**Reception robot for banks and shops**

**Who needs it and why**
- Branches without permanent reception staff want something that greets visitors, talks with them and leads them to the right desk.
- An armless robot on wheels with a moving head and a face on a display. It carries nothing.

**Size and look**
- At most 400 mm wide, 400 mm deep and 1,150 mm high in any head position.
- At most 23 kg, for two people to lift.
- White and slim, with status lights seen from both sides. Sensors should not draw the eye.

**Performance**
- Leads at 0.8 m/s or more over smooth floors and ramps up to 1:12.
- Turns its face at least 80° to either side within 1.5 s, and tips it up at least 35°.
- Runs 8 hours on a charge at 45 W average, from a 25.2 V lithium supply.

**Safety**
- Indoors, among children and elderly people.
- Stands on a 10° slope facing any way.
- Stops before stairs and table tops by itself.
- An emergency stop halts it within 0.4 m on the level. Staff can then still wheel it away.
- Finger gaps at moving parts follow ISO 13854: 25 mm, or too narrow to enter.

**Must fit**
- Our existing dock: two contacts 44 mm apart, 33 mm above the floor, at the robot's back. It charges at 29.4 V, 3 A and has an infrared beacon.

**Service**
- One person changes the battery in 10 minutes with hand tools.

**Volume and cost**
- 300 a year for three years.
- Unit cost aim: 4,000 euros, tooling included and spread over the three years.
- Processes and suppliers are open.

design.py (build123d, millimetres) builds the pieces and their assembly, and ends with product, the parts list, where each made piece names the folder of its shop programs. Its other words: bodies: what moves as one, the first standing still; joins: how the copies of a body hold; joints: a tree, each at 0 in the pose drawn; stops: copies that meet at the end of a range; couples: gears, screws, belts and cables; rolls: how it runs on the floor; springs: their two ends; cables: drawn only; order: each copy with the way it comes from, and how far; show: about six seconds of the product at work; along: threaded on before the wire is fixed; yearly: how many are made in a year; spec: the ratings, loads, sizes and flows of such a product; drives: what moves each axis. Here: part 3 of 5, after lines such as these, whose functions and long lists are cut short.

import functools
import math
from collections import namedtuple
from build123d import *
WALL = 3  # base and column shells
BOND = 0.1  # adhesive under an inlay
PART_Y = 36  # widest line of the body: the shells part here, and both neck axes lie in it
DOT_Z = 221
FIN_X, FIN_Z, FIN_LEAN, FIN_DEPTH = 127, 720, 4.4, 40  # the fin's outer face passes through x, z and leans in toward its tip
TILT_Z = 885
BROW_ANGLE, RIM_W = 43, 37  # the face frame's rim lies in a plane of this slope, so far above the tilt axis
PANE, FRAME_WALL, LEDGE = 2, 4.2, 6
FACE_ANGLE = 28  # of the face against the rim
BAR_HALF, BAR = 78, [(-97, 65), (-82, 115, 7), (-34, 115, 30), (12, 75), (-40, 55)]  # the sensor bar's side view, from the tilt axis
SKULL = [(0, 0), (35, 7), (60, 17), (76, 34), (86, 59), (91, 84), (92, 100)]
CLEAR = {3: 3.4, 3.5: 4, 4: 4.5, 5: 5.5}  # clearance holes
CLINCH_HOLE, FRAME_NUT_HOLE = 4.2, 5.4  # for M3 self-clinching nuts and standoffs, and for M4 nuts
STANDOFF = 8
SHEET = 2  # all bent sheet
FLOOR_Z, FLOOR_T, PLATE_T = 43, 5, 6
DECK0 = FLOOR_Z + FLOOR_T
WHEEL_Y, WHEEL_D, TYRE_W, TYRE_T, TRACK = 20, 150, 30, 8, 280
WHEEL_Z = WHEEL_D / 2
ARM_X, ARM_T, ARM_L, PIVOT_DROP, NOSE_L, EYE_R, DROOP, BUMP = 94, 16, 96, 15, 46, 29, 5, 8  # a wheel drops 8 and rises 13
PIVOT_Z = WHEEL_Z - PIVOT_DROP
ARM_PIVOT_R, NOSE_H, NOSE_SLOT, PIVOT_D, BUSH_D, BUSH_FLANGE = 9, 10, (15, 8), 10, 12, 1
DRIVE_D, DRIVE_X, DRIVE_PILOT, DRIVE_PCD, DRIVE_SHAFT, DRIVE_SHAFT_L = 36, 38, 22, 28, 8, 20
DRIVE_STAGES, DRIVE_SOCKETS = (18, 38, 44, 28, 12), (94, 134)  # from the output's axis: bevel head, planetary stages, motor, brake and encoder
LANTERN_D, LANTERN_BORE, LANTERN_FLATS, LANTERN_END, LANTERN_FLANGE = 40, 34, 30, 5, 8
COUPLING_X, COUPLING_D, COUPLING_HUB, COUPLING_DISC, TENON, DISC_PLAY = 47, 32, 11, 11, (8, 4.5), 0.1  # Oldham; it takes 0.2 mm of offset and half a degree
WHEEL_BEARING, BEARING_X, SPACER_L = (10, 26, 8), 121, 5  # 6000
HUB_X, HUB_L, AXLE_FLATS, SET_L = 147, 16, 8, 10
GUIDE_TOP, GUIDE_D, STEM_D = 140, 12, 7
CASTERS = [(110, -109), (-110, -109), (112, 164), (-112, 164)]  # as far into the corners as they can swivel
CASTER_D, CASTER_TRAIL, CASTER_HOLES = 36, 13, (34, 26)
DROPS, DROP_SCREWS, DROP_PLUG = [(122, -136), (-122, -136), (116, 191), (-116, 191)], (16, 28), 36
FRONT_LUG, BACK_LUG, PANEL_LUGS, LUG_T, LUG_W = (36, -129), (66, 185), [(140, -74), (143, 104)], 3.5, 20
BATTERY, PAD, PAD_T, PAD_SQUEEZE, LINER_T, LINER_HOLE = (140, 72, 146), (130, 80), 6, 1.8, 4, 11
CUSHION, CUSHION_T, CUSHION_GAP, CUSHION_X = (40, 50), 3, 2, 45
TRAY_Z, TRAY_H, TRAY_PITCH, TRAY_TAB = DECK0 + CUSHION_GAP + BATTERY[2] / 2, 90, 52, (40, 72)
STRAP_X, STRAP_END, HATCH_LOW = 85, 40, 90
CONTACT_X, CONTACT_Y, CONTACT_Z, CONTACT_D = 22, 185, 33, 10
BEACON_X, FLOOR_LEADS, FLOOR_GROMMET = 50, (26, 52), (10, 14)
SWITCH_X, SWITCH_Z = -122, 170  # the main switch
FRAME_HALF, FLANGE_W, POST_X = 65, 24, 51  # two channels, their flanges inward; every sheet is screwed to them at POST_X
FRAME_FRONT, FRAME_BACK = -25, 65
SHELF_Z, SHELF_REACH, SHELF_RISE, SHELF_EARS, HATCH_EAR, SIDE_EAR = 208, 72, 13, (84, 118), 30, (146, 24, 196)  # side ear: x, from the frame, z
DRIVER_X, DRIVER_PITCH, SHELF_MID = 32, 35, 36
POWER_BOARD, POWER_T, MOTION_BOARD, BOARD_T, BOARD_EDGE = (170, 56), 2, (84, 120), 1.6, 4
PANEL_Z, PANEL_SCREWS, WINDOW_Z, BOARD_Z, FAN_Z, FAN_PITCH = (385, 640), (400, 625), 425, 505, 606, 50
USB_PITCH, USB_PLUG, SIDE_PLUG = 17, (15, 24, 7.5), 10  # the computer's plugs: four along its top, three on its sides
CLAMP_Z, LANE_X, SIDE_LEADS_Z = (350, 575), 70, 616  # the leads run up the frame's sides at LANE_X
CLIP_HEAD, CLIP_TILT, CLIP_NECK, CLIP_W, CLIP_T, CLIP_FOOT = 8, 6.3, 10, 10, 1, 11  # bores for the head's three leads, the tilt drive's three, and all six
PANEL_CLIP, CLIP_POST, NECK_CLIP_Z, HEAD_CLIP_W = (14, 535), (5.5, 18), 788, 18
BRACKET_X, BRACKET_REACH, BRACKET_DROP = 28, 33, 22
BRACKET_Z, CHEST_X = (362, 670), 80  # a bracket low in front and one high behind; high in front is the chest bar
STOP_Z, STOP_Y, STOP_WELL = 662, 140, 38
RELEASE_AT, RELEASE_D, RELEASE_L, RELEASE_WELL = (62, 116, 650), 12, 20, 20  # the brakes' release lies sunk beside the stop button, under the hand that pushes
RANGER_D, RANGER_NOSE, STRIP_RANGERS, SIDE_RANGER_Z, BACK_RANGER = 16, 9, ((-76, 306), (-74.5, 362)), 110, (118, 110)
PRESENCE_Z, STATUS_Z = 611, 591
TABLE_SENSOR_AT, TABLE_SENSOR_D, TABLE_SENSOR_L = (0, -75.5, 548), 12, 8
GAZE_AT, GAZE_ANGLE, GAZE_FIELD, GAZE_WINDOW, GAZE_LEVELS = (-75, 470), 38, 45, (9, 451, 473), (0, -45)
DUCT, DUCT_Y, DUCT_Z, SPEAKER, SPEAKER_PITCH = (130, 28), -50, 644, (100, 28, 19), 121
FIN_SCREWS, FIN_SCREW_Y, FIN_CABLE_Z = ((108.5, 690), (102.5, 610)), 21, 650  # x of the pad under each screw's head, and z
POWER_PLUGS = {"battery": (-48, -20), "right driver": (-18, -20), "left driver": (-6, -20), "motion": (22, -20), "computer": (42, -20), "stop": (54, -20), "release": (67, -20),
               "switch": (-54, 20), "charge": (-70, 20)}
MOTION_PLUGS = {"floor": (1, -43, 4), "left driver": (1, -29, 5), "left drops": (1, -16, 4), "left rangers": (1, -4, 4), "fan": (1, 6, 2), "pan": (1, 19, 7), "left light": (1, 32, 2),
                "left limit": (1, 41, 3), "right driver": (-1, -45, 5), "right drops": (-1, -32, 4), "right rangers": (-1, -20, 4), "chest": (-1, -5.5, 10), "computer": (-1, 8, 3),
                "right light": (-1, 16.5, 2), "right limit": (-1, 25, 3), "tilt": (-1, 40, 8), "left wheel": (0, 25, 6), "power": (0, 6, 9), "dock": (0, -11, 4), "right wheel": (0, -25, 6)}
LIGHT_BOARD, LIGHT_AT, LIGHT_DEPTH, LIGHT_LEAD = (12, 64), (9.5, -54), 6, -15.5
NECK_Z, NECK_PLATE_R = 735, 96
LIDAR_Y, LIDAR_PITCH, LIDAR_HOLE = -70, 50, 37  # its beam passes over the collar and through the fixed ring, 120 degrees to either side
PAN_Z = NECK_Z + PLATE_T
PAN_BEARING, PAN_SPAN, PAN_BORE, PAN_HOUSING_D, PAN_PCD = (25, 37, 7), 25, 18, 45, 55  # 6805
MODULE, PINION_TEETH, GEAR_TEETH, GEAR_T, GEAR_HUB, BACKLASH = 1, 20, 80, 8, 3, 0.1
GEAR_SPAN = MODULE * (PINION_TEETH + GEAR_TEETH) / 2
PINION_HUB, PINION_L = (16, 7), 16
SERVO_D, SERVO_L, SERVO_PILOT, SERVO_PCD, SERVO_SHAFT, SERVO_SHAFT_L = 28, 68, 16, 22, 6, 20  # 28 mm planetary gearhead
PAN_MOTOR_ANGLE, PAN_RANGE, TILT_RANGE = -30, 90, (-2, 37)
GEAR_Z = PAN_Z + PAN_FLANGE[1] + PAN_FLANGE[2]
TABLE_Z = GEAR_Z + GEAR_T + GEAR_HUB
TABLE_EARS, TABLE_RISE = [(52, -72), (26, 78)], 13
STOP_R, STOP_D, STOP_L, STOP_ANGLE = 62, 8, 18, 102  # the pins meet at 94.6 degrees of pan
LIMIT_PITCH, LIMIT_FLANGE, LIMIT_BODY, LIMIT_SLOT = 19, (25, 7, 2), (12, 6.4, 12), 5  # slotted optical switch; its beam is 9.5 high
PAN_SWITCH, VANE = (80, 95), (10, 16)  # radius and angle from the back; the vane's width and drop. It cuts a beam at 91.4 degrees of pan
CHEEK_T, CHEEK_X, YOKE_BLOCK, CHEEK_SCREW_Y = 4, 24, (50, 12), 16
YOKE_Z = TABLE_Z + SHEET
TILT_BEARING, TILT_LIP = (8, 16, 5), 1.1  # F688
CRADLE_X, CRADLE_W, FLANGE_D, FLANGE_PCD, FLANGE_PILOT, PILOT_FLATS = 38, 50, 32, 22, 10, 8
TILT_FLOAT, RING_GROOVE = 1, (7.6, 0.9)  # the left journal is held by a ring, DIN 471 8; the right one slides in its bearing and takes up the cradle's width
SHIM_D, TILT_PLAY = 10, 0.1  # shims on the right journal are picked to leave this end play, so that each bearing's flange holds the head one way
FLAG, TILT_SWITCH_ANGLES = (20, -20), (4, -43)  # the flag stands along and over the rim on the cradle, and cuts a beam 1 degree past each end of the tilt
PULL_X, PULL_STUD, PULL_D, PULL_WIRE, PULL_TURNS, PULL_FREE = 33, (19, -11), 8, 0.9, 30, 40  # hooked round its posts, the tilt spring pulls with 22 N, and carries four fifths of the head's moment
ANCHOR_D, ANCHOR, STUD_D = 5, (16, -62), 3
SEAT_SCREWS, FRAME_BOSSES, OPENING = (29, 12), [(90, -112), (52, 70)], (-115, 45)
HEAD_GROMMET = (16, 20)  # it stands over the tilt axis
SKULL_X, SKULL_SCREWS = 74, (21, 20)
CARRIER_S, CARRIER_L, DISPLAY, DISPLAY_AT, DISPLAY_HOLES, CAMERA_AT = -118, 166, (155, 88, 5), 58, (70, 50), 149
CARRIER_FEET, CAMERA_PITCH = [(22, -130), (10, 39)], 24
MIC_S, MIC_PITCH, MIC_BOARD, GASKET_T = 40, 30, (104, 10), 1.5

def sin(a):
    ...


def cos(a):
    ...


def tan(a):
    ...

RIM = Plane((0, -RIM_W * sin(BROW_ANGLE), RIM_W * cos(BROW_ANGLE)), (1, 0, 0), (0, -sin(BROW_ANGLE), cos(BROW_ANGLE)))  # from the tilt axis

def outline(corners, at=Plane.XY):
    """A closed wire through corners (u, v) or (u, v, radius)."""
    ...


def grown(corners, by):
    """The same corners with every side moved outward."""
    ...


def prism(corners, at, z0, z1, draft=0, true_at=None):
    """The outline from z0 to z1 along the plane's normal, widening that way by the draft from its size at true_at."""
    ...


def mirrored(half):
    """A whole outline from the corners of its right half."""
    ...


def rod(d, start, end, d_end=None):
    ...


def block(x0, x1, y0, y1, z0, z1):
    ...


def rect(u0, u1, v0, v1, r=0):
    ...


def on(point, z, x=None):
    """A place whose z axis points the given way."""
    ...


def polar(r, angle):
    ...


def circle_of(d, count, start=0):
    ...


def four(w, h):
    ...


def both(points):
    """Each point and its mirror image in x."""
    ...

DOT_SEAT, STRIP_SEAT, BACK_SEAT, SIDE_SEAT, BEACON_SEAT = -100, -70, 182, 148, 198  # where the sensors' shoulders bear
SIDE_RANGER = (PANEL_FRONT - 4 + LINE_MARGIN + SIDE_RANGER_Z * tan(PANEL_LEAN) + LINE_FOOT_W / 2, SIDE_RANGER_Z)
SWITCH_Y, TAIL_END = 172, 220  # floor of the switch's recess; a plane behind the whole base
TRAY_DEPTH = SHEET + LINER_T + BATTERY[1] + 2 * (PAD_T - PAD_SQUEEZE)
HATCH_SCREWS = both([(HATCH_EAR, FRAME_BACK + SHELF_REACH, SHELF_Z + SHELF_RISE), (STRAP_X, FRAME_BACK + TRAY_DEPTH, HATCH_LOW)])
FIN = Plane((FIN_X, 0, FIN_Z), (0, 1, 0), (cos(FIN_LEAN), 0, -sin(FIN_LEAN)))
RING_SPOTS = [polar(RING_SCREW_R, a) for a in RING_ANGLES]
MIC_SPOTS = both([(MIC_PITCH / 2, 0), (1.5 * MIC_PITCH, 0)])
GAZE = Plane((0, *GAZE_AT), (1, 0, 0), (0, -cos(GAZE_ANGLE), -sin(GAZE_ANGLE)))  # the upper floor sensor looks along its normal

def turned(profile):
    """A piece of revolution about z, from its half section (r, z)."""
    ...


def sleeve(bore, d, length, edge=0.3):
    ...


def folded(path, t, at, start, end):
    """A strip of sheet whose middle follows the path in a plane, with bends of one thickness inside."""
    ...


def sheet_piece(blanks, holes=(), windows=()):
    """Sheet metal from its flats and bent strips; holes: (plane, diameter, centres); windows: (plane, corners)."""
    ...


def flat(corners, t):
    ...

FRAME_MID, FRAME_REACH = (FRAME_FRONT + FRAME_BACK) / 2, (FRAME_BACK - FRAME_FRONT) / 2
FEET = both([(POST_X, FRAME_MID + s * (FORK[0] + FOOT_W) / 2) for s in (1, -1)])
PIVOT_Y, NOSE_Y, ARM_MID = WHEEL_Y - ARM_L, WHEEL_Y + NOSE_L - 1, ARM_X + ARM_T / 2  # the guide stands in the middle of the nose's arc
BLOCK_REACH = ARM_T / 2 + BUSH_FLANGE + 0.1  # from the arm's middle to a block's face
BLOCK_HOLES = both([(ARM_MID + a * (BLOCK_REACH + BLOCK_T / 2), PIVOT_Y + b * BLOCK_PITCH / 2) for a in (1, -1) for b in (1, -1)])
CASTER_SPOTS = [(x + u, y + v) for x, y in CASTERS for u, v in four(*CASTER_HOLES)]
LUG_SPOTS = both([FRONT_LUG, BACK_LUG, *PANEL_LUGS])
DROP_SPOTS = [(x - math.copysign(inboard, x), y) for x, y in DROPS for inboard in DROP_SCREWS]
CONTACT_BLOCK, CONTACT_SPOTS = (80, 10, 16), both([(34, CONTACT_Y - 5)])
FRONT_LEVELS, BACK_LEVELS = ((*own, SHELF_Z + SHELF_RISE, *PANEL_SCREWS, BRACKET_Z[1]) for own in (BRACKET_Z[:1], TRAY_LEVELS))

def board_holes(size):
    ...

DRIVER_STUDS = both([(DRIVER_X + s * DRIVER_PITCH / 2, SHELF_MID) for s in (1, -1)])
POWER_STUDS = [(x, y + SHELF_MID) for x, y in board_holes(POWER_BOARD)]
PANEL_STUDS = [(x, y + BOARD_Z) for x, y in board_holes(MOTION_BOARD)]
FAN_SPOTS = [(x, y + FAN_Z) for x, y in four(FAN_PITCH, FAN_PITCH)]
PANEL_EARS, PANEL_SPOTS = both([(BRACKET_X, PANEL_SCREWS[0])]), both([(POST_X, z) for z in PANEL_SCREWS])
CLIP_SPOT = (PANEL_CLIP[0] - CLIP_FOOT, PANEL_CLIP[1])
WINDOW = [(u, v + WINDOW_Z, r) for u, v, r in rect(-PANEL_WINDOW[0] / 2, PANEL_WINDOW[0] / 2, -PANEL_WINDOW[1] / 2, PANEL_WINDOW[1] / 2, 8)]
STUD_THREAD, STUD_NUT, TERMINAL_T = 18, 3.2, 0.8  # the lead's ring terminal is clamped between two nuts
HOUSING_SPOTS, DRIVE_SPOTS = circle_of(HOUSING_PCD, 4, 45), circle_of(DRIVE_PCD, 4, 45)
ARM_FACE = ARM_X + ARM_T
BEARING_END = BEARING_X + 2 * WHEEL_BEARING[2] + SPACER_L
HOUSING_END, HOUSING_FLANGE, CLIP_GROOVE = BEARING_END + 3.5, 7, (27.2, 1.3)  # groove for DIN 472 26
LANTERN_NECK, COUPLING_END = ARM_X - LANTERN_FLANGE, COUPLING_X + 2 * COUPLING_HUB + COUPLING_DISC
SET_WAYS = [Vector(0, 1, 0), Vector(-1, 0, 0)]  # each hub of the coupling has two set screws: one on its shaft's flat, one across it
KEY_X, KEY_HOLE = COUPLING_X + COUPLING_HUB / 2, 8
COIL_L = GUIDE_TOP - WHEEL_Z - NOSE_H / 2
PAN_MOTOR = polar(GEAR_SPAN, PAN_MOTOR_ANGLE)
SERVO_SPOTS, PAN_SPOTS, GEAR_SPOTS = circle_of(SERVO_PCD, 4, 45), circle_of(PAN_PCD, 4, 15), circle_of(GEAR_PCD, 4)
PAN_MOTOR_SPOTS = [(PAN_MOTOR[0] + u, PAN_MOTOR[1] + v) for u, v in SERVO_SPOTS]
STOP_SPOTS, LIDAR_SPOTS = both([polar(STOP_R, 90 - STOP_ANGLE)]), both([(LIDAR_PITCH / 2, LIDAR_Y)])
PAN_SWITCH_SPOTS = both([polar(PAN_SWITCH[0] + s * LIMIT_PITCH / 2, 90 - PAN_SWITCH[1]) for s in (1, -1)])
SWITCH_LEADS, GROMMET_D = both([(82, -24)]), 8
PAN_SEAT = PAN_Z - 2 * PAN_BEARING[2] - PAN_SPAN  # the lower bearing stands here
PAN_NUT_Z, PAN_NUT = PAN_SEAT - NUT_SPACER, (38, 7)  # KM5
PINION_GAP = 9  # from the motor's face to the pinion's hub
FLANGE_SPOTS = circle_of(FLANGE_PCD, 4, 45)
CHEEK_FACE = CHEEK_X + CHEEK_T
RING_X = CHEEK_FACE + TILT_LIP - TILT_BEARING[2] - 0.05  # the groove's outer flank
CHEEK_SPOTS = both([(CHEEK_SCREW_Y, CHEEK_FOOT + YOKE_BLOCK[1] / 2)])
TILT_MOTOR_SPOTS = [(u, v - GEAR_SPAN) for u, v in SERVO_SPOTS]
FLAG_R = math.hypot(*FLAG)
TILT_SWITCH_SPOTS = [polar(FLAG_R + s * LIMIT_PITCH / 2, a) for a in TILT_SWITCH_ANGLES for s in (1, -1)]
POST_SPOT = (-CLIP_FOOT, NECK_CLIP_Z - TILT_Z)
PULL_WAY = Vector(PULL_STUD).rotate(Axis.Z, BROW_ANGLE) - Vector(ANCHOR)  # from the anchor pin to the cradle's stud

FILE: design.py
# ================================================================ head: x across, y along the rim to the nape, z over the rim
SEAT_SPOTS = four(2 * SEAT_SCREWS[0], 2 * SEAT_SCREWS[1])
GEAR_X = CRADLE_X + SHEET
GEAR_SLOT = rect(GEAR_X - 1, GEAR_X + GEAR_T + 1, -23, 23, 2)
TILT_GEAR_SPOTS = [polar(FLANGE_PCD / 2, 45 + BROW_ANGLE + 90 * k) for k in range(4)]


@functools.cache
def make_cradle():
    """A fork that drops over the pilots of the tilt flanges; z = 0 is the tilt axis."""
    t, top, left, right = SHEET, RIM_W - 1.5 * SHEET, CRADLE_X + SHEET / 2, -CRADLE_X - TILT_FLOAT - SHEET / 2
    fork = folded([(right, -30), (right, top), (left, top), (left, -30)], t, Plane.XZ, -CRADLE_W / 2, CRADLE_W / 2) & prism(rect(-CRADLE_W / 2, CRADLE_W / 2, -30, 60, 8), Plane.YZ, -50, 50)
    half, r = PILOT_FLATS / 2 + 0.1, FLANGE_PILOT / 2 + 0.05
    slot = prism(mirrored([(half + 4, -32), (half, -24), (half, 0)]), Plane.YZ, -50, 50).fuse(rod(2 * r, (-50, 0, 0), (50, 0, 0)) & block(-50, 50, -half, half, -r, 2 * r))
    holes = [(Plane.XY.offset(top), CLINCH_HOLE, SEAT_SPOTS), *((Plane.YZ.offset(x), CLEAR[3], FLANGE_SPOTS) for x in (left, right)), (Plane.YZ.offset(right), CLINCH_HOLE, [FLAG]),
             (Plane.YZ.offset(left), STUD_D, [PULL_STUD])]
    return sheet_piece(fork.cut(slot), holes, [(Plane.XY.offset(top), rect(-12, 12, -12, 12, 4))])


@functools.cache
def make_skull_bracket():
    t, x, (s, w) = SHEET, SKULL_X - SHEET / 2, SKULL_SCREWS
    ears = [folded([(a * (x - 10), -t / 2), (a * x, -t / 2), (a * x, w - RIM_W - 7)], t, Plane.XZ, b * s - 9, b * s + 9) for a in (1, -1) for b in (1, -1)]
    web = prism(rect(2 * t - SKULL_X, SKULL_X - 2 * t, -s - 9, s + 9), Plane.XY, -t, 0)
    holes = [(Plane.XY, CLEAR[3], SEAT_SPOTS), *((Plane.YZ.offset(a * x), CLINCH_HOLE, both([(s, w - RIM_W)])) for a in (1, -1))]
    return sheet_piece([web, *ears], holes, [(Plane.XY, rect(-22, 22, -12, 12, 3)), (Plane.XY, GEAR_SLOT)])


@functools.cache
def make_seat_plate():
    """It closes the face frame's rim from below."""
    edge = mirrored([(0, -151.5, 420), (94, -141, 43), (104, 0, 600), (105, 73, 42), (0, 81.5, 520)])
    holes = [(CLEAR[3], SEAT_SPOTS), (CLEAR[3.5], both(FRAME_BOSSES)), (CLINCH_HOLE, both(CARRIER_FEET)), (HEAD_GROMMET[1], [(0, 0)])]
    return sheet_piece(flat(edge, SHEET), [(Plane.XY, *h) for h in holes], [(Plane.XY, c) for c in (rect(-50, 50, -105, -64, 8), GEAR_SLOT)])


SLOPE = Plane((0, CARRIER_S, 2 * SHEET), (1, 0, 0), (0, -sin(FACE_ANGLE), cos(FACE_ANGLE)))  # the carrier's upper face
DISPLAY_SPOTS = [(x, y + DISPLAY_AT) for x, y in four(*DISPLAY_HOLES)]
CAMERA_SPOTS = both([(CAMERA_PITCH / 2, CAMERA_AT)])
CARRIER_KNEE = Vector(CARRIER_S + SHEET / 2 * tan(FACE_ANGLE / 2), 1.5 * SHEET)
CARRIER_TOP = CARRIER_KNEE + polar(CARRIER_L, FACE_ANGLE)
LEG = Plane((-CLIP_FOOT, CARRIER_TOP.X - SHEET / 2, HEAD_CLIP_W), (1, 0, 0), (0, -1, 0))  # where the clip's post stands on the carrier's rear leg


@functools.cache
def make_display_carrier():
    t, knee, top = SHEET, CARRIER_KNEE, CARRIER_TOP
    strip = folded([(CARRIER_FEET[0][1] - 7, 1.5 * t), (knee.X, knee.Y), (top.X, top.Y), (top.X, 1.5 * t), (CARRIER_FEET[1][1] + 7, 1.5 * t)], t, Plane.YZ, -44, 44)
    sides = [prism([(s * 50, 104), (s * 18, 122), (s * 18, 190), (s * 50, 190)], SLOPE, -100, 10) for s in (1, -1)]
    holes = [(Plane.XY.offset(t), CLEAR[3], both(CARRIER_FEET)), (SLOPE, CLEAR[3], DISPLAY_SPOTS), (SLOPE, CLINCH_HOLE, CAMERA_SPOTS), (LEG, CLEAR[3], [(0, 0)])]
    return sheet_piece(strip.cut(*sides), holes, [(SLOPE, rect(-24, 24, 28, 92, 6)), (SLOPE, rect(-7, 7, 116, 132, 5))])


GASKET, GASKET_HOLE = rect(-MIC_BOARD[0] / 2, MIC_BOARD[0] / 2, -MIC_BOARD[1] / 2, MIC_BOARD[1] / 2, 1.5), 4.5


@functools.cache
def make_microphone_gasket():
    """Foam tape, adhesive on both faces: it holds the array under the crown and seals each microphone to its own port."""
    return sheet_piece(flat(GASKET, GASKET_T), [(Plane.XY, GASKET_HOLE, MIC_SPOTS)])


# ================================================================ circuit boards, bare
def bare_board(size, t, holes=()):
    return sheet_piece(flat(rect(-size[0] / 2, size[0] / 2, -size[1] / 2, size[1] / 2, 2), t), [(Plane.XY, 3.2, holes)] if holes else [])


@functools.cache
def make_power_board():
    return bare_board(POWER_BOARD, POWER_T, board_holes(POWER_BOARD))


@functools.cache
def make_motion_board():
    return bare_board(MOTION_BOARD, BOARD_T, board_holes(MOTION_BOARD))


@functools.cache
def make_light_board():
    return bare_board(LIGHT_BOARD, 1)


# ================================================================ bought parts
HEADS = {"ISO4762": {3: (5.5, 3), 4: (7, 4)}, "ISO7380": {3: (5.7, 1.65), 4: (7.6, 2.2), 5: (9.5, 2.75)}, "ISO7045": {3: (5.6, 2.4)}, "TAPPING": {3.5: (6.6, 2.9)}}
WASHERS = {3: (7, 0.5), 4: (9, 0.8)}


def size_of(name):
    kind, size = name.split()
    return kind, *map(float, size.lstrip("M").split("x"))


@functools.cache
def screw(name):
    kind, d, length = size_of(name)
    if kind == "SEMS":  # a button head with a captive washer, which stands on z = 0
        return unit(screw(name.replace(kind, "ISO7380")).translate((0, 0, WASHERS[d][1])), peg(WASHERS[d][0], 0, WASHERS[d][1]))
    if kind == "ISO4026":
        across, high, profile = d, 0, [(0, 0), (d / 2, 0)]
    else:
        across, high = HEADS[kind][d]
        crown = {"ISO4762": [(across / 2, 0.9 * high), (0.45 * across, high)], "ISO7380": [(across / 2, 0.15 * high), (0.4 * across, 0.62 * high), (0.22 * across, high)]}
        profile = [(0, high), *crown.get(kind, [(across / 2, 0.55 * high), (0.32 * across, high)])[::-1], (across / 2, 0), (d / 2, 0)]
    point = (0.8 * d, 0.1 * d) if kind == "TAPPING" else (0.12 * d, 0.38 * d)
    blank = turned([*profile, (d / 2, point[0] - length), (point[1], -length), (0, -length)])
    with BuildPart() as piece:
        add(blank)
        with BuildSketch(Plane.XY.offset(high)):
            RegularPolygon(0.2 * across, 6)
        extrude(amount=-max(0.55 * high, 1), mode=Mode.SUBTRACT)
    return piece.part


def unit(*solids, less=()):
    with BuildPart() as piece:
        add(solids)
        if less:
            add(less, mode=Mode.SUBTRACT)
    return piece.part


def peg(d, z0, z1, at=(0, 0)):
    return rod(d, (*at, z0), (*at, z1))


@functools.cache
def ring(bore, d, z0, z1):
    return unit(peg(d, z0, z1), less=[peg(bore, z0, z1)] if bore else ())


@functools.cache
def nut(d, flats, high):
    with BuildPart() as piece:
        with BuildSketch():
            RegularPolygon(flats / 2, 6, major_radius=False)
            Circle(d / 2, mode=Mode.SUBTRACT)
        extrude(amount=high)
    return piece.part


def race(size):
    return size[0] + 0.32 * (size[1] - size[0])


def inner_ring(size):
    return turned(sleeve(size[0], race(size), size[2], 0.2))


def outer_ring(size):
    return turned(sleeve(race(size) + 0.6, size[1], size[2], 0.2))


@functools.cache
def flanged_ring():
    return unit(outer_ring(TILT_BEARING), ring(TILT_BEARING[1] - 1, 18, TILT_BEARING[2] - TILT_LIP, TILT_BEARING[2]))


@functools.cache
def clinch_nut(d):
    across, high, shank = {3: (6.3, 1.5, CLINCH_HOLE), 4: (7.9, 2, FRAME_NUT_HOLE)}[d]
    return unit(ring(d, across, 0, high), ring(d, shank, -0.9, 0))


@functools.cache
def spring_post(d, neck, z):
    """The spring's hook lies in its groove, z from its foot."""
    return unit(peg(d, 0, z + 3), less=[ring(neck, d + 1, z - 1, z + 1)])


@functools.cache
def shaft_ring():
    return unit(ring(RING_GROOVE[0] + 0.04, 10.4, -0.8, 0), less=[block(-1, 1, 0, 10, -1, 1)])


@functools.cache
def shim_pack():
    return ring(TILT_BEARING[0] + 0.1, SHIM_D, 0, TILT_FLOAT - TILT_PLAY)


@functools.cache
def pivot_bush():
    """As it sits in its H7 seat: the bore is then E10, and runs free on the m6 pin."""
    return unit(ring(PIVOT_D + 0.05, BUSH_D, 0, 9), ring(PIVOT_D + 0.05, 18, -BUSH_FLANGE, 0))

@functools.cache
def grommet(bore, d, t):
    return unit(ring(bore, d, 0, t), ring(bore, d + 3, t, t + 1.5), ring(bore, d + 1, -1, 0))


@functools.cache
def edging():
    return unit(*(prism(grown(WINDOW, lip), Plane.XY, z0, z1) for lip, z0, z1 in ((0, 0, SHEET), (1.5, SHEET, SHEET + 1.5), (0.5, -1, 0))), less=[prism(grown(WINDOW, -1.5), Plane.XY, -2, 5)])


@functools.cache
def ring_terminal():
    """Its barrel points to +y."""
    return unit(peg(8, 0, TERMINAL_T), block(-2, 2, 0, 9, 0, TERMINAL_T), rod(4, (0, 7, 2.1), (0, 15, 2.1)), less=[peg(4.3, -1, 1)])


@functools.cache
def cable_clamp():
    """Closed; the leads pass along y."""
    return unit(prism(rect(-29.5, 29.5, 0, 9.5, 1.5), Plane.XZ, -6, 6), less=[prism(rect(-28, 28, 1.5, 8, 0.5), Plane.XZ, -7, 7)])


@functools.cache
def p_clip(bore):
    """Closed, about its screw; the leads pass along y."""
    r = bore / 2 + CLIP_T
    ends = [(CLIP_FOOT, s * CLIP_W / 2, r) for s in (1, -1)]
    foot = prism([(-4.5, -CLIP_W / 2, 4), (CLIP_FOOT, -CLIP_W / 2), (CLIP_FOOT, CLIP_W / 2), (-4.5, CLIP_W / 2, 4)], Plane.XY, 0, 2 * CLIP_T)
    return unit(foot, rod(2 * r - 0.1, *ends), less=[rod(bore, *ends), peg(CLEAR[3], -1, 3)])


@functools.cache
def circlip():
    return unit(ring(21.6, CLIP_GROOVE[0] - 0.1, 0, 1.2), less=[block(-3, 3, 0, 20, -1, 2)])


@functools.cache
def locknut():
    return unit(ring(PAN_BEARING[0], PAN_NUT[0], 0, PAN_NUT[1]), less=[block(17, 20, -2.5, 2.5, -1, 8).rotate(Axis.Z, 90 * k) for k in range(4)])


@functools.cache
def gearmotor(d, length, pilot, pcd, shaft):
    """Gearhead, motor, rear cap and socket, behind the face at z = 0."""
    return unit(peg(d, -0.42 * length, 0), peg(d - 0.6, 10 - length, -0.42 * length), peg(d - 3, -length, 10 - length), peg(pilot, 0, 2), block(d / 2 - 5, d / 2 - 0.5, -3, 3, 1 - length, 9 - length),
                less=[peg(shaft + 0.06, -10, 3), *(peg(3, -7, 1, at) for at in circle_of(pcd, 4, 45))])


@functools.cache
def angle_gearmotor():
    """Its output face is z = 0; planetary stages, motor, brake and encoder follow the bevel head along +x."""
    r, ends = DRIVE_D / 2, [sum(DRIVE_STAGES[:k + 1]) for k in range(len(DRIVE_STAGES))]
    stages = [rod(DRIVE_D - less, (a, 0, -r), (b, 0, -r)) for a, b, less in zip(ends, ends[1:], (0.2, 1, 0.2, 3))]
    sockets = [block(x - 4, x + 4, -5, 5, -6, 2) for x in DRIVE_SOCKETS]
    return unit(prism([(-r, -r, 12), (ends[0], -r), (ends[0], r), (-r, r, 12)], Plane.XY, -DRIVE_D, 0), *stages, *sockets, peg(DRIVE_PILOT, 0, 2),
                less=[peg(DRIVE_SHAFT + 0.06, -10, 3), *(peg(3, -7, 1, at) for at in DRIVE_SPOTS)])


@functools.cache
def coupling_hub():
    """Its tenon runs along x."""
    r, (w, h), mid = COUPLING_D / 2, TENON, Vector(0, 0, COUPLING_HUB / 2)
    return unit(peg(COUPLING_D, 0, COUPLING_HUB), peg(COUPLING_D, 0, COUPLING_HUB + h) & block(-r, r, -w / 2, w / 2, 0, 30),
                less=[peg(DRIVE_SHAFT + 0.02, -1, 30), *(rod(5, mid + way * 2.9, mid + way * (r + 1)) for way in SET_WAYS)])


@functools.cache
def coupling_disc():
    r, (w, h) = COUPLING_D / 2, TENON
    return unit(peg(COUPLING_D, DISC_PLAY, COUPLING_DISC - DISC_PLAY), less=[block(-r, r, -w / 2, w / 2, 0, h), block(-w / 2, w / 2, -r, r, COUPLING_DISC - h, COUPLING_DISC)])


@functools.cache
def motor_shaft(d, length):
    """Its flat looks toward +x."""
    return unit(peg(d, -9.9, length), less=[block(d / 2 - 0.5, d, -d, d, 5, length + 1)])


RIM_R, HUB_Z = WHEEL_D / 2 - TYRE_T, HUB_X - TRACK / 2


@functools.cache
def wheel():
    """A dished hub with eight ribs; its bore has two flats."""
    half, end = TYRE_W / 2, HUB_Z + HUB_L
    dish = turned([(0, HUB_Z), (8, HUB_Z), (8, half - 3), (RIM_R - 3, half - 3), (RIM_R - 3, -half), (RIM_R, -half), (RIM_R, half), (9, half), (9, end), (0, end)])
    ribs = [block(7, RIM_R - 1, -1, 1, HUB_Z + 0.5, half - 1).rotate(Axis.Z, 45 * k) for k in range(8)]
    return unit(dish, *ribs, less=[peg(WHEEL_BEARING[0] + 0.1, 0, 30) & block(-9, 9, -AXLE_FLATS / 2 - 0.02, AXLE_FLATS / 2 + 0.02, -1, 40)])


@functools.cache
def tyre():
    r, half = WHEEL_D / 2, TYRE_W / 2
    with BuildPart() as piece:
        revolve(Face(outline([(RIM_R, -half), (RIM_R, half), (r - 0.5, half, 4), (r + 0.02, 0, 150), (r - 0.5, -half, 4)], Plane.XZ)), Axis.Z)
    return piece.part


@functools.cache
def caster_plate():
    w, h = (v + 10 for v in CASTER_HOLES)
    return unit(prism(rect(-w / 2, w / 2, -h / 2, h / 2, 4), Plane.XY, FLOOR_Z - 2, FLOOR_Z), peg(26, FLOOR_Z - 4, FLOOR_Z - 2), peg(8, FLOOR_Z - 6.6, FLOOR_Z - 4), peg(12, FLOOR_Z - 7.6, FLOOR_Z - 6.6),
                less=[peg(CLEAR[4], 0, FLOOR_Z, at) for at in four(*CASTER_HOLES)])


@functools.cache
def caster_fork():
    top, r = FLOOR_Z - 4.05, CASTER_D / 2
    side = [(-9, top), (12, top), (CASTER_TRAIL + 8, r - 6, 5), (CASTER_TRAIL - 5, r - 6, 5), (-9, top - 8)]
    return unit(peg(26, top - 2.5, top), *(prism(side, Plane.YZ, *x) for x in ((8.3, 10.3), (-10.3, -8.3))), rod(5, (-11.5, CASTER_TRAIL, r), (11.5, CASTER_TRAIL, r)), less=[peg(8.1, top - 3, top + 1)])


@functools.cache
def caster_wheel():
    r = CASTER_D / 2
    with BuildPart() as piece:
        revolve(Face(outline([(2.55, -8.1), (r, -8.1, 4), (r, 8.1, 4), (2.55, 8.1)], Plane.XZ)), Axis.Z)
    return piece.part


@functools.cache
def battery():
    """With the angled XT30 plug in its socket, which faces the hatch."""
    (w, d, h), x = BATTERY, POWER_PLUGS["battery"][0]
    return unit(prism(rect(-w / 2, w / 2, -d / 2, d / 2, 4), Plane.XY, 0, h), block(x - 6, x + 6, d / 2, d / 2 + 10, h - 30, h - 12))


def module(w, h, t, holes, *parts):
    """A bought board with what stands on it."""
    return unit(prism(rect(-w / 2, w / 2, -h / 2, h / 2, 1.5), Plane.XY, 0, t), *parts, less=[peg(3.2, -1, t + 0.01, at) for at in holes])


@functools.cache
def lidar():
    """Its turret, along -z, stands up through the neck plate."""
    return module(LIDAR_PITCH + 8, 12, 2.5, both([(LIDAR_PITCH / 2, 0)]), block(-19, 19, -19, 19, 0, 12), peg(35, -26, 0), block(-4, 4, 8, 14, 12, 17))


@functools.cache
def drop_sensor():
    """Its eye looks along -z from one end of its board."""
    board = prism(rect(-DROP_PLUG - 4, 5, -4.5, 4.5, 1.5), Plane.XY, 0, BOARD_T)
    return unit(board, block(-4.5, 4.5, -2.8, 2.8, -7, 0), block(-DROP_PLUG - 3, -DROP_PLUG + 3, -4, 4, BOARD_T, 8), less=[peg(3.2, -1, 2, (-x, 0)) for x in DROP_SCREWS])


@functools.cache
def floor_sensor():
    """It looks along -z."""
    return module(12, 12, BOARD_T, [], block(-2, 2, -1.5, 1.5, -1.7, 0), block(-4, 4, -2, 2, BOARD_T, 6))


@functools.cache
def wheel_driver():
    return module(43, 28, BOARD_T, both([(DRIVER_PITCH / 2, 0)]), block(-12, 12, -7, 7, BOARD_T, 13), block(-12, 12, 8, 14, BOARD_T, 10), block(-12, 12, -14, -8, BOARD_T, 10))


USB_SPOTS, SIDE_PLUGS = [USB_PITCH * k for k in (-1.5, -0.5, 0.5, 1.5)], {"supply": (1, -32), "speaker": (1, 32), "serial": (-1, MOTION_PLUGS["computer"][1])}


@functools.cache
def computer():
    """With the plugs in its sockets."""
    (w, h), (across, long, thick) = (size / 2 for size in MOTION_BOARD), USB_PLUG
    fins = [block(x - 0.6, x + 0.6, -25, 25, 5, 17) for x in range(-24, 25, 6)]
    plugs = [block(x - across / 2, x + across / 2, h - 14, h + long, BOARD_T, BOARD_T + thick) for x in USB_SPOTS]
    plugs += [block(s * (w - 6), s * (w + SIDE_PLUG), y - 5, y + 5, BOARD_T, BOARD_T + thick) for s, y in SIDE_PLUGS.values()]
    return module(*MOTION_BOARD, BOARD_T, board_holes(MOTION_BOARD), block(-25, 25, -25, 25, BOARD_T, 5), *fins, *plugs)


@functools.cache
def speaker():
    """A closed box; its cone looks along -z."""
    w, h, deep = SPEAKER
    box = module(SPEAKER_PITCH + 9, h, 2.5, [], prism(rect(-w / 2, w / 2, -h / 2, h / 2, 1.5), Plane.XY, 2.5, deep))
    return unit(box, less=[prism(rect(12 - w / 2, w / 2 - 12, -10, 10, 9), Plane.XY, -1, 4, -45, 0), *(peg(CLEAR[3.5], -1, 3, at) for at in both([(SPEAKER_PITCH / 2, 0)]))])


@functools.cache
def fan():
    blades = [block(10, 28.5, -0.6, 0.6, -6, 6).rotate(Axis.X, 40).translate((0, 0, 7.5)).rotate(Axis.Z, 360 * k / 7) for k in range(7)]
    frame = unit(prism(rect(-30, 30, -30, 30, 4), Plane.XY, 0, 15), less=[peg(56, -1, 16), *(peg(CLEAR[3], -1, 16, at) for at in four(FAN_PITCH, FAN_PITCH))])
    return unit(frame, peg(24, 1, 14), *blades)


@functools.cache
def display():
    w, h, t = DISPLAY
    spots = four(*DISPLAY_HOLES)
    return unit(block(-w / 2, w / 2, -h / 2, h / 2, 6, 6 + t), *(peg(6, 0, 6, at) for at in spots), block(-22, 22, -26, 26, 1, 6), less=[peg(3, -1, 6, at) for at in spots])


@functools.cache
def camera():
    return module(CAMERA_PITCH + 8, 24, BOARD_T, both([(CAMERA_PITCH / 2, 0)]), block(-7, 7, -7, 7, BOARD_T, 5), peg(12, 5, 10))


@functools.cache
def microphones():
    """Each microphone hears through a hole in the board."""
    board = module(*MIC_BOARD, BOARD_T, [], *(block(x - 2, x + 2, -1.5, 1.5, BOARD_T, 2.8) for x, _ in MIC_SPOTS), block(MIC_PITCH - 4, MIC_PITCH + 4, -2.5, 2.5, BOARD_T, 5))
    return unit(board, less=[peg(1, -1, BOARD_T, at) for at in MIC_SPOTS])


@functools.cache
def nosed(d, nose, across, length):
    """A round sensor or lamp whose shoulder is at z = 0."""
    return unit(peg(d, 0, nose), peg(across, -length, 0))


@functools.cache
def limit_switch():
    """Its slot runs along y."""
    w, d, h = LIMIT_BODY
    return module(*LIMIT_FLANGE, both([(LIMIT_PITCH / 2, 0)]), block(-w / 2, w / 2, -d / 2, d / 2, 0, h).cut(block(-LIMIT_SLOT / 2, LIMIT_SLOT / 2, -d, d, 3.5, h + 1)))


@functools.cache
def stop_button():
    return turned([(0, -32), (7.5, -32), (7.5, -12), (8, -12), (8, 0), (11, 0), (11, 4), (7, 4), (7, 11), (16, 11), (16, 16), (13, 19), (0, 21)])


@functools.cache
def release_button():
    r = RELEASE_D / 2
    return turned([(0, -RELEASE_L), (r - 0.7, -RELEASE_L), (r - 0.7, -10), (r, -10), (r, 0), (r + 2, 0), (r + 2, 1.5), (r - 1, 1.5), (r - 1, 3), (0, 3.3)])


@functools.cache
def rocker_switch():
    return unit(block(-10.5, 10.5, -7.5, 7.5, 0, 2), block(-9.5, 9.5, -6.35, 6.35, -11, 0), prism([(-8.3, 2), (8.3, 2), (8.3, 5), (0, 3), (-8.3, 3)], Plane.XZ, -5, 5),
                *(block(x - 0.4, x + 0.4, -2.4, 2.4, -17, -11) for x in (-3.5, 3.5)))


# ================================================================ where every copy stands
def spots(at, points, z=0, down=False):
    """Places on a plane of a frame; down turns them over."""
    return [at * Location((u, v, z), (180 * down, 0, 0)) for u, v in points]


def up(z):
    return Pos(0, 0, z)


HERE = Location()
SIDES = (1, -1)  # left, right
AXLES = [on((0, WHEEL_Y, WHEEL_Z), (s, 0, 0), (0, -1, 0)) for s in SIDES]
BLOCKS = [on((s * ARM_MID + a * BLOCK_REACH, PIVOT_Y, PIVOT_Z), (a, 0, 0), (0, a, 0)) for s in SIDES for a in (s, -s)]
MOTOR_HUBS, AXLE_HUBS = [a * up(COUPLING_X) for a in AXLES], [a * on((0, 0, COUPLING_END), (0, 0, -1), (0, -1, 0)) for a in AXLES]
NOSES = both([(ARM_MID, NOSE_Y)])
FORE, AFT = on((0, FRAME_FRONT, 0), (0, -1, 0), (1, 0, 0)), on((0, FRAME_BACK, 0), (0, 1, 0), (-1, 0, 0))  # the frame's faces; y is the height
FRONT_SHELF, BACK_SHELF = Location((0, FRAME_FRONT, SHELF_Z), (0, 0, 180)), Location((0, FRAME_BACK, SHELF_Z))
BRACKETS = [FORE * Pos(0, BRACKET_Z[0]), AFT * Location((0, BRACKET_Z[1], 0), (0, 0, 180))]
BRACKET_SPOTS = both([(BRACKET_X, -BRACKET_DROP)])
FLANKS = [on((s * FRAME_HALF, FRAME_MID, 0), (s, 0, 0), (0, s, 0)) for s in SIDES]
FRAME_ROWS = [(face, z) for face, levels in ((FORE, FRONT_LEVELS), (AFT, BACK_LEVELS)) for z in levels]
UPRIGHT_NUTS = [[*(on((s * POST_X, FRAME_FRONT + SHEET, z), (0, 1, 0)) for z in FRONT_LEVELS), *(on((s * POST_X, FRAME_BACK - SHEET, z), (0, -1, 0)) for z in BACK_LEVELS),
                 *(on((x, y, z + way * SHEET), (0, 0, way)) for z, way in ((DECK0, 1), (NECK_Z, -1)) for x, y in FEET if x * s > 0)] for s in SIDES]
SHELF_SPOTS = [both([(x, SHELF_Z + SHELF_RISE)]) for x in (*SHELF_EARS, HATCH_EAR)]
STRAP, STRAP_SPOTS = AFT * Pos(0, TRAY_Z, TRAY_DEPTH), both([(STRAP_X, 0)])
BAFFLE = on((0, DUCT_Y, DUCT_Z), (0, 1, 0), (-1, 0, 0))
NECK, HEAD = Pos(0, PART_Y, 0), Pos(0, PART_Y, TILT_Z)
SEAT, FACE = HEAD * RIM.location, HEAD * RIM.location * SLOPE.location
YOKE = HEAD * Plane.YZ.location  # z along the tilt axis
PINS = [HEAD * on((0, 0, 0), (s, 0, 0), RIM.y_dir * s) for s in SIDES]  # the same, outward, with y toward the rim
PAN_DRIVE = NECK * Pos(*PAN_MOTOR, NECK_Z)
TILT_DRIVE = YOKE * Pos(0, -GEAR_SPAN, CHEEK_X)
PINIONS = [PAN_DRIVE * Rot(0, 0, PAN_MOTOR_ANGLE + (0.5 - (PAN_MOTOR_ANGLE * GEAR_TEETH / 360) % 1) * -360 / PINION_TEETH), TILT_DRIVE * Rot(0, 0, 180 + 180 / PINION_TEETH)]
FINS = [FIN.location, Plane(Vector(-FIN_X, 0, FIN_Z), (0, -1, 0), (-cos(FIN_LEAN), 0, -sin(FIN_LEAN))).location]
SKULL_SEATS = [SEAT * on((a * SKULL_X, b * SKULL_SCREWS[0], SKULL_SCREWS[1] - RIM_W), (a, 0, 0)) for a in SIDES for b in SIDES]
STUDS = [on((s * CONTACT_X, CONTACT_Y - CONTACT_BLOCK[1], CONTACT_Z), (0, -1, 0), (0, 0, -s)) for s in SIDES]
CEILING = BAR[1][1] - PANE  # of the sensor bar, over the tilt axis
ARRAY = HEAD * Location((0, (MIC_S - CEILING * sin(BROW_ANGLE)) / cos(BROW_ANGLE), CEILING), (180, 0, 0))  # under the crown's ports
BATTERY_Y = FRAME_BACK + (SHEET + LINER_T + TRAY_DEPTH) / 2
BOARDS = [(FRONT_SHELF, DRIVER_STUDS, BOARD_T), (BACK_SHELF, POWER_STUDS, POWER_T), (FORE, PANEL_STUDS, BOARD_T), (AFT, PANEL_STUDS, BOARD_T), (FACE * up(-SHEET), CAMERA_SPOTS, BOARD_T)]
WELL = 2.5  # floor of a screw's well
CUSHIONS = [*(Pos(s * CUSHION_X, BATTERY_Y, DECK0) for s in SIDES), *(on((s * (BATTERY[0] / 2 + CUSHION_GAP), BATTERY_Y, TRAY_Z), (-s, 0, 0), (0, 0, 1)) for s in SIDES),
            on((0, BATTERY_Y, DECK0 + BATTERY[2] + 2 * CUSHION_GAP), (0, 0, -1), (1, 0, 0))]

CLIP_POSTS = [YOKE * Location((*POST_SPOT, CHEEK_X), (180, 0, 0)), SEAT * LEG.location]
NECK_CLIP, HEAD_CLIP = (post * up(CLIP_POST[1]) for post in CLIP_POSTS)
FORE_CLIP, AFT_CLIP = (face * Location((*CLIP_SPOT, 0), (180, 0, 0)) for face in (FORE, AFT))


def set_screws(x):
    return [a * on(way * (DRIVE_SHAFT / 2 - flat + SET_L) + (0, 0, x), way) for a in AXLES for way, flat in zip(SET_WAYS, (0.5, 0))]


AT = {
    "Floor plate": [up(FLOOR_Z)],
    "Caster plate": spots(HERE, CASTERS), "Caster fork": spots(HERE, CASTERS),
    "Caster wheel": [on((x, y + CASTER_TRAIL, CASTER_D / 2), (1, 0, 0)) for x, y in CASTERS],
    "Caster screw": spots(HERE, CASTER_SPOTS, FLOOR_Z - 2, True),
    "Drop sensor": [on((x, y, DECK0), (0, 0, 1), (x, 0, 0)) for x, y in DROPS], "Drop sensor screw": spots(HERE, DROP_SPOTS, DECK0 + BOARD_T), "Floor grommet": spots(HERE, both([FLOOR_LEADS]), FLOOR_Z),
    "Swing arm": [on((s * ARM_MID + ARM_T / 2, WHEEL_Y, WHEEL_Z), (-1, 0, 0), (0, -1, 0)) for s in SIDES], "Pivot pin": [on((s * (ARM_MID - 18), PIVOT_Y, PIVOT_Z), (s, 0, 0)) for s in SIDES],
    "Pivot block": BLOCKS, "Pivot bush": BLOCKS, "Block screw": spots(HERE, BLOCK_HOLES, FLOOR_Z, True),
    "Wheel motor": [a * up(DRIVE_X) for a in AXLES], "Wheel motor shaft": [a * Location((0, 0, DRIVE_X), (0, 0, 90)) for a in AXLES],
    "Motor lantern": AXLES, "Wheel motor screw": [p for a in AXLES for p in spots(a, DRIVE_SPOTS, DRIVE_X + LANTERN_END)],
    "Coupling hub": [*MOTOR_HUBS, *AXLE_HUBS], "Coupling disc": [hub * up(COUPLING_HUB) for hub in MOTOR_HUBS], "Motor set screw": set_screws(KEY_X),
    "Wheel housing": AXLES, "Housing screw": [p for a in AXLES for p in spots(a, HOUSING_SPOTS, ARM_FACE + HOUSING_FLANGE)],
    "Wheel bearing outer": [a * up(z) for a in AXLES for z in (BEARING_X, BEARING_END - WHEEL_BEARING[2])],
    "Ring spacer": [a * up(BEARING_X + WHEEL_BEARING[2]) for a in AXLES], "Circlip": [a * up(BEARING_END) for a in AXLES],
    "Axle": AXLES, "Axle spacer": [a * up(z) for a in AXLES for z in (BEARING_X + WHEEL_BEARING[2], BEARING_END)],
    "Axle set screw": set_screws(COUPLING_END - COUPLING_HUB / 2),
    "Wheel": [a * up(TRACK / 2) for a in AXLES], "Tyre": [a * up(TRACK / 2) for a in AXLES],
    "Wheel washer": [a * up(HUB_X + HUB_L) for a in AXLES], "Wheel screw": [a * up(HUB_X + HUB_L + 1.2) for a in AXLES],
    "Stop collar": spots(HERE, NOSES, DECK0), "Spring guide": spots(HERE, NOSES), "Wheel spring": spots(HERE, NOSES, GUIDE_TOP - COIL_L), "Guide screw": spots(HERE, NOSES, FLOOR_Z, True),
    "Battery tray": [AFT], "Battery liner": [AFT * Pos(0, TRAY_Z, SHEET)], "Battery pad": [AFT * Pos(0, TRAY_Z, SHEET + LINER_T), STRAP * up(-PAD_T)],
    "Battery cushion": CUSHIONS, "Battery": [Pos(0, BATTERY_Y, DECK0 + CUSHION_GAP)],
    "Battery strap": [STRAP], "Strap screw": spots(STRAP, STRAP_SPOTS, SHEET),
    "Contact block": [Pos(0, CONTACT_Y - CONTACT_BLOCK[1] / 2, FLOOR_Z - CONTACT_BLOCK[2])], "Contact screw": spots(HERE, CONTACT_SPOTS, FLOOR_Z - CONTACT_BLOCK[2], True),
    "Charge stud": [on((s * CONTACT_X, CONTACT_Y, CONTACT_Z), (0, 1, 0)) for s in SIDES],
    "Stud nut": [p * up(z) for z in (0, STUD_NUT + TERMINAL_T) for p in STUDS], "Ring terminal": [p * up(STUD_NUT) for p in STUDS],
    "Upright": [on((s * FRAME_HALF, FRAME_MID, DECK0), (-s, 0, 0), (0, -s, 0)) for s in SIDES], "Upright screw": [*spots(HERE, FEET, FLOOR_Z, True), *spots(HERE, FEET, PAN_Z)],
    "Frame nut": [*UPRIGHT_NUTS[0], *UPRIGHT_NUTS[1], *spots(STRAP, STRAP_SPOTS, -SHEET, True)], "Frame screw": [p for face, z in FRAME_ROWS for p in spots(face, both([(POST_X, z)]), SHEET)],
    "Cable clamp": [face * Pos(0, z) for face in FLANKS for z in CLAMP_Z], "Edge grommet": [AFT], "Panel grommet": [FORE * Pos(0, FAN_Z)], "Side grommet": [FLANKS[1] * Pos(0, SIDE_LEADS_Z, -SHEET)],
    "Front shelf": [FRONT_SHELF], "Back shelf": [BACK_SHELF], "Board panel": [FORE, AFT], "Shell bracket": BRACKETS, "Chest bar": [FORE * Pos(0, BRACKET_Z[1])],
    "Standoff": [p for at, points, _ in BOARDS for p in spots(at, points)], "Board screw": [p for at, points, t in BOARDS for p in spots(at, points, STANDOFF + t)],
    "Wheel driver": spots(FRONT_SHELF, [(-s * DRIVER_X, SHELF_MID) for s in SIDES], STANDOFF),
    "Power board": [BACK_SHELF * Pos(0, SHELF_MID, STANDOFF)], "Computer": [FORE * Pos(0, BOARD_Z, STANDOFF)], "Motion board": [AFT * Pos(0, BOARD_Z, STANDOFF)],
    "Speaker duct": [HERE], "Speaker": [BAFFLE], "Speaker screw": spots(BAFFLE, both([(SPEAKER_PITCH / 2, 0)]), 2.5), "Fan": [AFT * Pos(0, FAN_Z, SHEET)], "Fan screw": spots(AFT, FAN_SPOTS, SHEET + 15),
    "Clinch nut": [*spots(AFT, [*SHELF_SPOTS[1], *SHELF_SPOTS[2]], SHELF_REACH - SHEET, True), *spots(AFT, [*FAN_SPOTS, *PANEL_EARS], 0, True), *spots(BRACKETS[1], BRACKET_SPOTS, BRACKET_REACH - SHEET, True),
                   *spots(AFT, both([(STRAP_X, HATCH_LOW)]), TRAY_DEPTH - SHEET, True), *(NECK * on((x, y - SHEET, TABLE_Z + TABLE_RISE), (0, -1, 0)) for x, y in both(TABLE_EARS[1:])),
                   *spots(SEAT, SEAT_SPOTS, -2 * SHEET, True), SEAT * on((-CRADLE_X - TILT_FLOAT, FLAG[0], FLAG[1] - RIM_W), (1, 0, 0)),
                   *(p * Location((0, 0, -SHEET), (180, 0, 0)) for p in SKULL_SEATS), *spots(SEAT, both(CARRIER_FEET), 0, True), *(face * Pos(*CLIP_SPOT, SHEET) for face in (FORE, AFT))],
    "Head lead clip": [FORE_CLIP, HEAD_CLIP], "Tilt lead clip": [AFT_CLIP], "Neck lead clip": [NECK_CLIP], "Clip post": CLIP_POSTS,
    "Clip screw": [*(clip * up(2 * CLIP_T) for clip in (FORE_CLIP, AFT_CLIP, NECK_CLIP, HEAD_CLIP)), *(post * Location((0, 0, -t), (180, 0, 0)) for post, t in zip(CLIP_POSTS, (CHEEK_T, SHEET)))],
    "Lidar": [NECK * Location((0, LIDAR_Y, NECK_Z), (0, 180, 0))], "Lidar screw": spots(NECK, LIDAR_SPOTS, NECK_Z - 2.5, True),
    "Neck plate": [NECK * up(NECK_Z)], "Grommet": spots(NECK, SWITCH_LEADS, NECK_Z), "Pan housing": [NECK], "Retainer": [NECK * up(PAN_Z)], "Retainer screw": spots(NECK, PAN_SPOTS, PAN_Z + SHEET),
    "Pan bearing outer": [NECK * up(z) for z in (PAN_SEAT, PAN_Z - PAN_BEARING[2])],
    "Inner sleeve": [NECK * up(PAN_SEAT + PAN_BEARING[2])], "Outer sleeve": [NECK * up(PAN_SEAT + PAN_BEARING[2])], "Nut sleeve": [NECK * up(PAN_NUT_Z)],
    "Pan shaft": [NECK], "Locknut": [NECK * up(PAN_NUT_Z - PAN_NUT[1])], "Pan gear": [NECK * up(GEAR_Z)], "Pan gear sleeve": spots(NECK, GEAR_SPOTS, GEAR_Z),
    "Neck motor": [PAN_DRIVE, TILT_DRIVE * Rot(0, 0, -90)], "Neck motor shaft": PINIONS, "Pinion": [p * up(PINION_GAP) for p in PINIONS],
    "Pinion set screw": [p * on((SERVO_SHAFT / 2 - 0.5 + 5, 0, PINION_GAP + PINION_HUB[1] / 2), (1, 0, 0)) for p in PINIONS],
    "Pan motor screw": spots(NECK, PAN_MOTOR_SPOTS, PAN_Z), "Tilt motor screw": spots(YOKE, TILT_MOTOR_SPOTS, CHEEK_FACE),
    "Stop pin": [*spots(NECK, STOP_SPOTS, PAN_Z), NECK * Pos(0, STOP_R, TABLE_Z - STOP_L)], "Stop pin screw": [*spots(NECK, STOP_SPOTS, NECK_Z, True), NECK * Pos(0, STOP_R, YOKE_Z)],
    "Limit switch": [*(NECK * Rot(0, 0, 90 - s * PAN_SWITCH[1]) * Pos(PAN_SWITCH[0], 0, PAN_Z) for s in SIDES),
                     *(YOKE * Rot(0, 0, a) * Location((FLAG_R, 0, LIMIT_FLANGE[2] - CHEEK_X), (180, 0, 0)) for a in TILT_SWITCH_ANGLES)],
    "Switch screw": [*spots(NECK, PAN_SWITCH_SPOTS, PAN_Z + LIMIT_FLANGE[2]), *spots(YOKE, TILT_SWITCH_SPOTS, LIMIT_FLANGE[2] - CHEEK_X)],
    "Turntable": [NECK * up(TABLE_Z)], "Yoke block": [NECK * up(YOKE_Z)], "Yoke screw": spots(NECK, GEAR_SPOTS, YOKE_Z + YOKE_BLOCK[1]),
    "Motor cheek": [YOKE * up(CHEEK_X)], "Switch cheek": [YOKE * up(-CHEEK_FACE)], "Cheek screw": [*spots(YOKE, CHEEK_SPOTS, CHEEK_FACE), *spots(YOKE, CHEEK_SPOTS, -CHEEK_FACE, True)],
    "Anchor pin": [YOKE * Pos(*ANCHOR, CHEEK_X)], "Tilt spring": [YOKE * on((*ANCHOR, PULL_X), PULL_WAY) * up(ANCHOR_D / 2)], "Spring stud": [SEAT * on((GEAR_X, PULL_STUD[0], PULL_STUD[1] - RIM_W), (-1, 0, 0))],
    "Tilt bearing outer": [p * up(CHEEK_FACE + TILT_LIP - TILT_BEARING[2]) for p in PINS], "Tilt flange": [p * Location((0, 0, z), (0, 0, 90)) for p, z in zip(PINS, (0, TILT_FLOAT))], "Shaft ring": [PINS[0] * up(RING_X)],
    "Shim pack": [PINS[1] * up(CHEEK_FACE + TILT_LIP)],
    "Cradle": [SEAT * up(-RIM_W)], "Flag screw": [SEAT * on((-GEAR_X - TILT_FLOAT, FLAG[0], FLAG[1] - RIM_W), (-1, 0, 0))], "Tilt gear": [YOKE * up(GEAR_X)], "Tilt gear sleeve": spots(PINS[0], FLANGE_SPOTS, GEAR_X),
    "Gear screw": spots(PINS[0], FLANGE_SPOTS, GEAR_X + GEAR_T), "Flange screw": spots(PINS[1], FLANGE_SPOTS, GEAR_X + TILT_FLOAT),
    "Skull bracket": [SEAT], "Seat plate": [SEAT], "Seat screw": spots(SEAT, SEAT_SPOTS, SHEET), "Head grommet": [SEAT],
    "Display carrier": [SEAT], "Carrier screw": [*spots(SEAT, both(CARRIER_FEET), 2 * SHEET), *spots(FACE, DISPLAY_SPOTS, -SHEET, True)],
    "Display": [FACE * Pos(0, DISPLAY_AT)], "Camera": [FACE * Pos(0, CAMERA_AT, STANDOFF - SHEET)], "Microphone gasket": [ARRAY], "Microphones": [ARRAY * up(GASKET_T)],
    "Face frame": [SEAT], "Face window": [SEAT], "Crown": [SEAT],
    "Left skull": [HEAD], "Right skull": [HEAD], "Ear": [p * up(SKULL[-1][0]) for p in PINS],

    "Neck front": [NECK], "Neck back": [NECK], "Lidar window": [NECK], "Window screw": spots(NECK, RING_SPOTS, PAN_Z + WELL),
    "Base front": [HERE], "Base back": [HERE], "Hatch": [HERE], "Left panel": [HERE], "Right panel": [HERE], "Left line": [HERE], "Right line": [HERE],
    "Column front": [HERE], "Column back": [HERE], "Strip": [HERE], "Left fin": [HERE], "Right fin": [HERE], "Left light": FINS[:1], "Right light": FINS[1:],
    "Light board": [f * Pos(s * LIGHT_AT[0], LIGHT_AT[1], -LIGHT_DEPTH - 1) for f, s in zip(FINS, SIDES)],
    "Lug screw": spots(HERE, LUG_SPOTS, FLOOR_Z - LUG_T, True),
    "Boss screw": [*spots(FORE, SHELF_SPOTS[0], SHELF_REACH - SHEET, True), *spots(BRACKETS[0], BRACKET_SPOTS, BRACKET_REACH - SHEET, True), *spots(FORE, both([(CHEST_X, BRACKET_Z[1])]), 0, True),
                   *(NECK * on((x, y + SHEET, TABLE_Z + TABLE_RISE), (0, 1, 0)) for x, y in both(TABLE_EARS[:1])), *spots(SEAT, both(FRAME_BOSSES), 0, True)],
    "Cover screw": [*spots(AFT, SHELF_SPOTS[1], SHELF_REACH + WELL), *spots(AFT, PANEL_EARS, SHEET + WELL), *spots(BRACKETS[1], BRACKET_SPOTS, BRACKET_REACH + WELL),
                    *(NECK * on((x, y + WELL, TABLE_Z + TABLE_RISE), (0, 1, 0)) for x, y in both(TABLE_EARS[1:])), *(p * up(WELL) for p in SKULL_SEATS)],
    "Hatch screw": [on(tip, (0, 1, 0)) * up(WELL) for tip in HATCH_SCREWS], "Fin screw": [on((x, FIN_SCREW_Y, z), (-x, 0, 0)) for x, z in both(FIN_SCREWS)],
    "Ranger": [on((0, DOT_SEAT, DOT_Z), (0, -1, 0)), *(on((0, y, z), (0, -1, 0)) for y, z in STRIP_RANGERS), *(on((s * SIDE_SEAT, *SIDE_RANGER), (s, 0, 0)) for s in SIDES),
               *(on((x, BACK_SEAT, z), (0, 1, 0)) for x, z in both([BACK_RANGER]))],
    "Sensor hood": [up(z) for z in GAZE_LEVELS], "Floor sensor": [up(z) * GAZE.location * Location((0, 0, -BOND), (180, 0, 0)) for z in GAZE_LEVELS],
    "Table sensor": [on(TABLE_SENSOR_AT, (0, -1, 0))], "Dock receiver": [on((s * BEACON_X, BEACON_SEAT, CONTACT_Z), (0, 1, 0)) for s in SIDES],
    "Presence sensor": [on((0, STRIP_SEAT, PRESENCE_Z), (0, -1, 0))], "Status lamp": [on((0, STRIP_SEAT, STATUS_Z), (0, -1, 0))],
    "Main switch": [on((SWITCH_X, SWITCH_Y, SWITCH_Z), (0, 1, 0), (0, 0, 1))], "Release switch": [on(RELEASE_AT, (0, 1, 0))], "Release switch nut": [on(RELEASE_AT, (0, -1, 0)) * up(WALL)],
    "Stop button": [on((0, STOP_Y, STOP_Z), (0, 1, 0))], "Stop button nut": [on((0, STOP_Y - WALL, STOP_Z), (0, -1, 0))],
}
AT.update({f"{name} inner": AT[f"{name} outer"] for name in ("Wheel bearing", "Pan bearing", "Tilt bearing")})
# The screws and set screws of the wheel drives, the casters and the neck's two stages go in with medium threadlocker; those of the covers go in dry.
SCREWS = {
    "Caster screw": "ISO7380 M4x8", "Lidar screw": "ISO7045 M3x8", "Drop sensor screw": "ISO7045 M3x6", "Block screw": "ISO7380 M4x16", "Wheel motor screw": "ISO4762 M3x10",
    "Housing screw": "ISO4762 M4x30", "Axle set screw": f"ISO4026 M5x{SET_L}", "Motor set screw": f"ISO4026 M5x{SET_L}", "Wheel screw": "ISO7380 M4x12", "Guide screw": "ISO4762 M4x25", "Strap screw": "SEMS M4x8",
    "Contact screw": "ISO7380 M4x20", "Upright screw": "ISO7380 M4x12", "Frame screw": "SEMS M4x8", "Board screw": "ISO7045 M3x6", "Speaker screw": "TAPPING 3.5x9.5",
    "Fan screw": "ISO7045 M3x20", "Retainer screw": "ISO7380 M4x16", "Pinion set screw": "ISO4026 M4x5", "Pan motor screw": "ISO7380 M3x12", "Tilt motor screw": "ISO7380 M3x10",
    "Stop pin screw": "ISO7380 M4x12", "Switch screw": "ISO7380 M3x6", "Yoke screw": "ISO4762 M4x30", "Cheek screw": "ISO7380 M4x12", "Gear screw": "SEMS M3x16",
    "Flange screw": "ISO7380 M3x8", "Seat screw": "ISO7380 M3x8", "Carrier screw": "ISO7380 M3x6", "Lug screw": "SEMS M4x8", "Boss screw": "TAPPING 3.5x9.5", "Cover screw": "ISO7045 M3x8",
    "Flag screw": "ISO7380 M3x12", "Window screw": "ISO7045 M3x8", "Clip screw": "ISO7380 M3x8", "Hatch screw": "ISO7045 M3x6", "Fin screw": "TAPPING 3.5x13"}


# ================================================================ what the pieces are
def each(name, *numbers):
    """Names of the copies of a piece: all of them, or those of the given numbers."""
    return [f"{name}-{k}" for k in numbers or range(1, len(AT[name]) + 1)]


def run(name, first, count):
    return each(name, *range(first, first + count))


def made(material, finish, *names, **more):
    return {name: {"folder": name.lower().replace(" ", "_"), "material": material, "finish": finish, **more} for name in names}
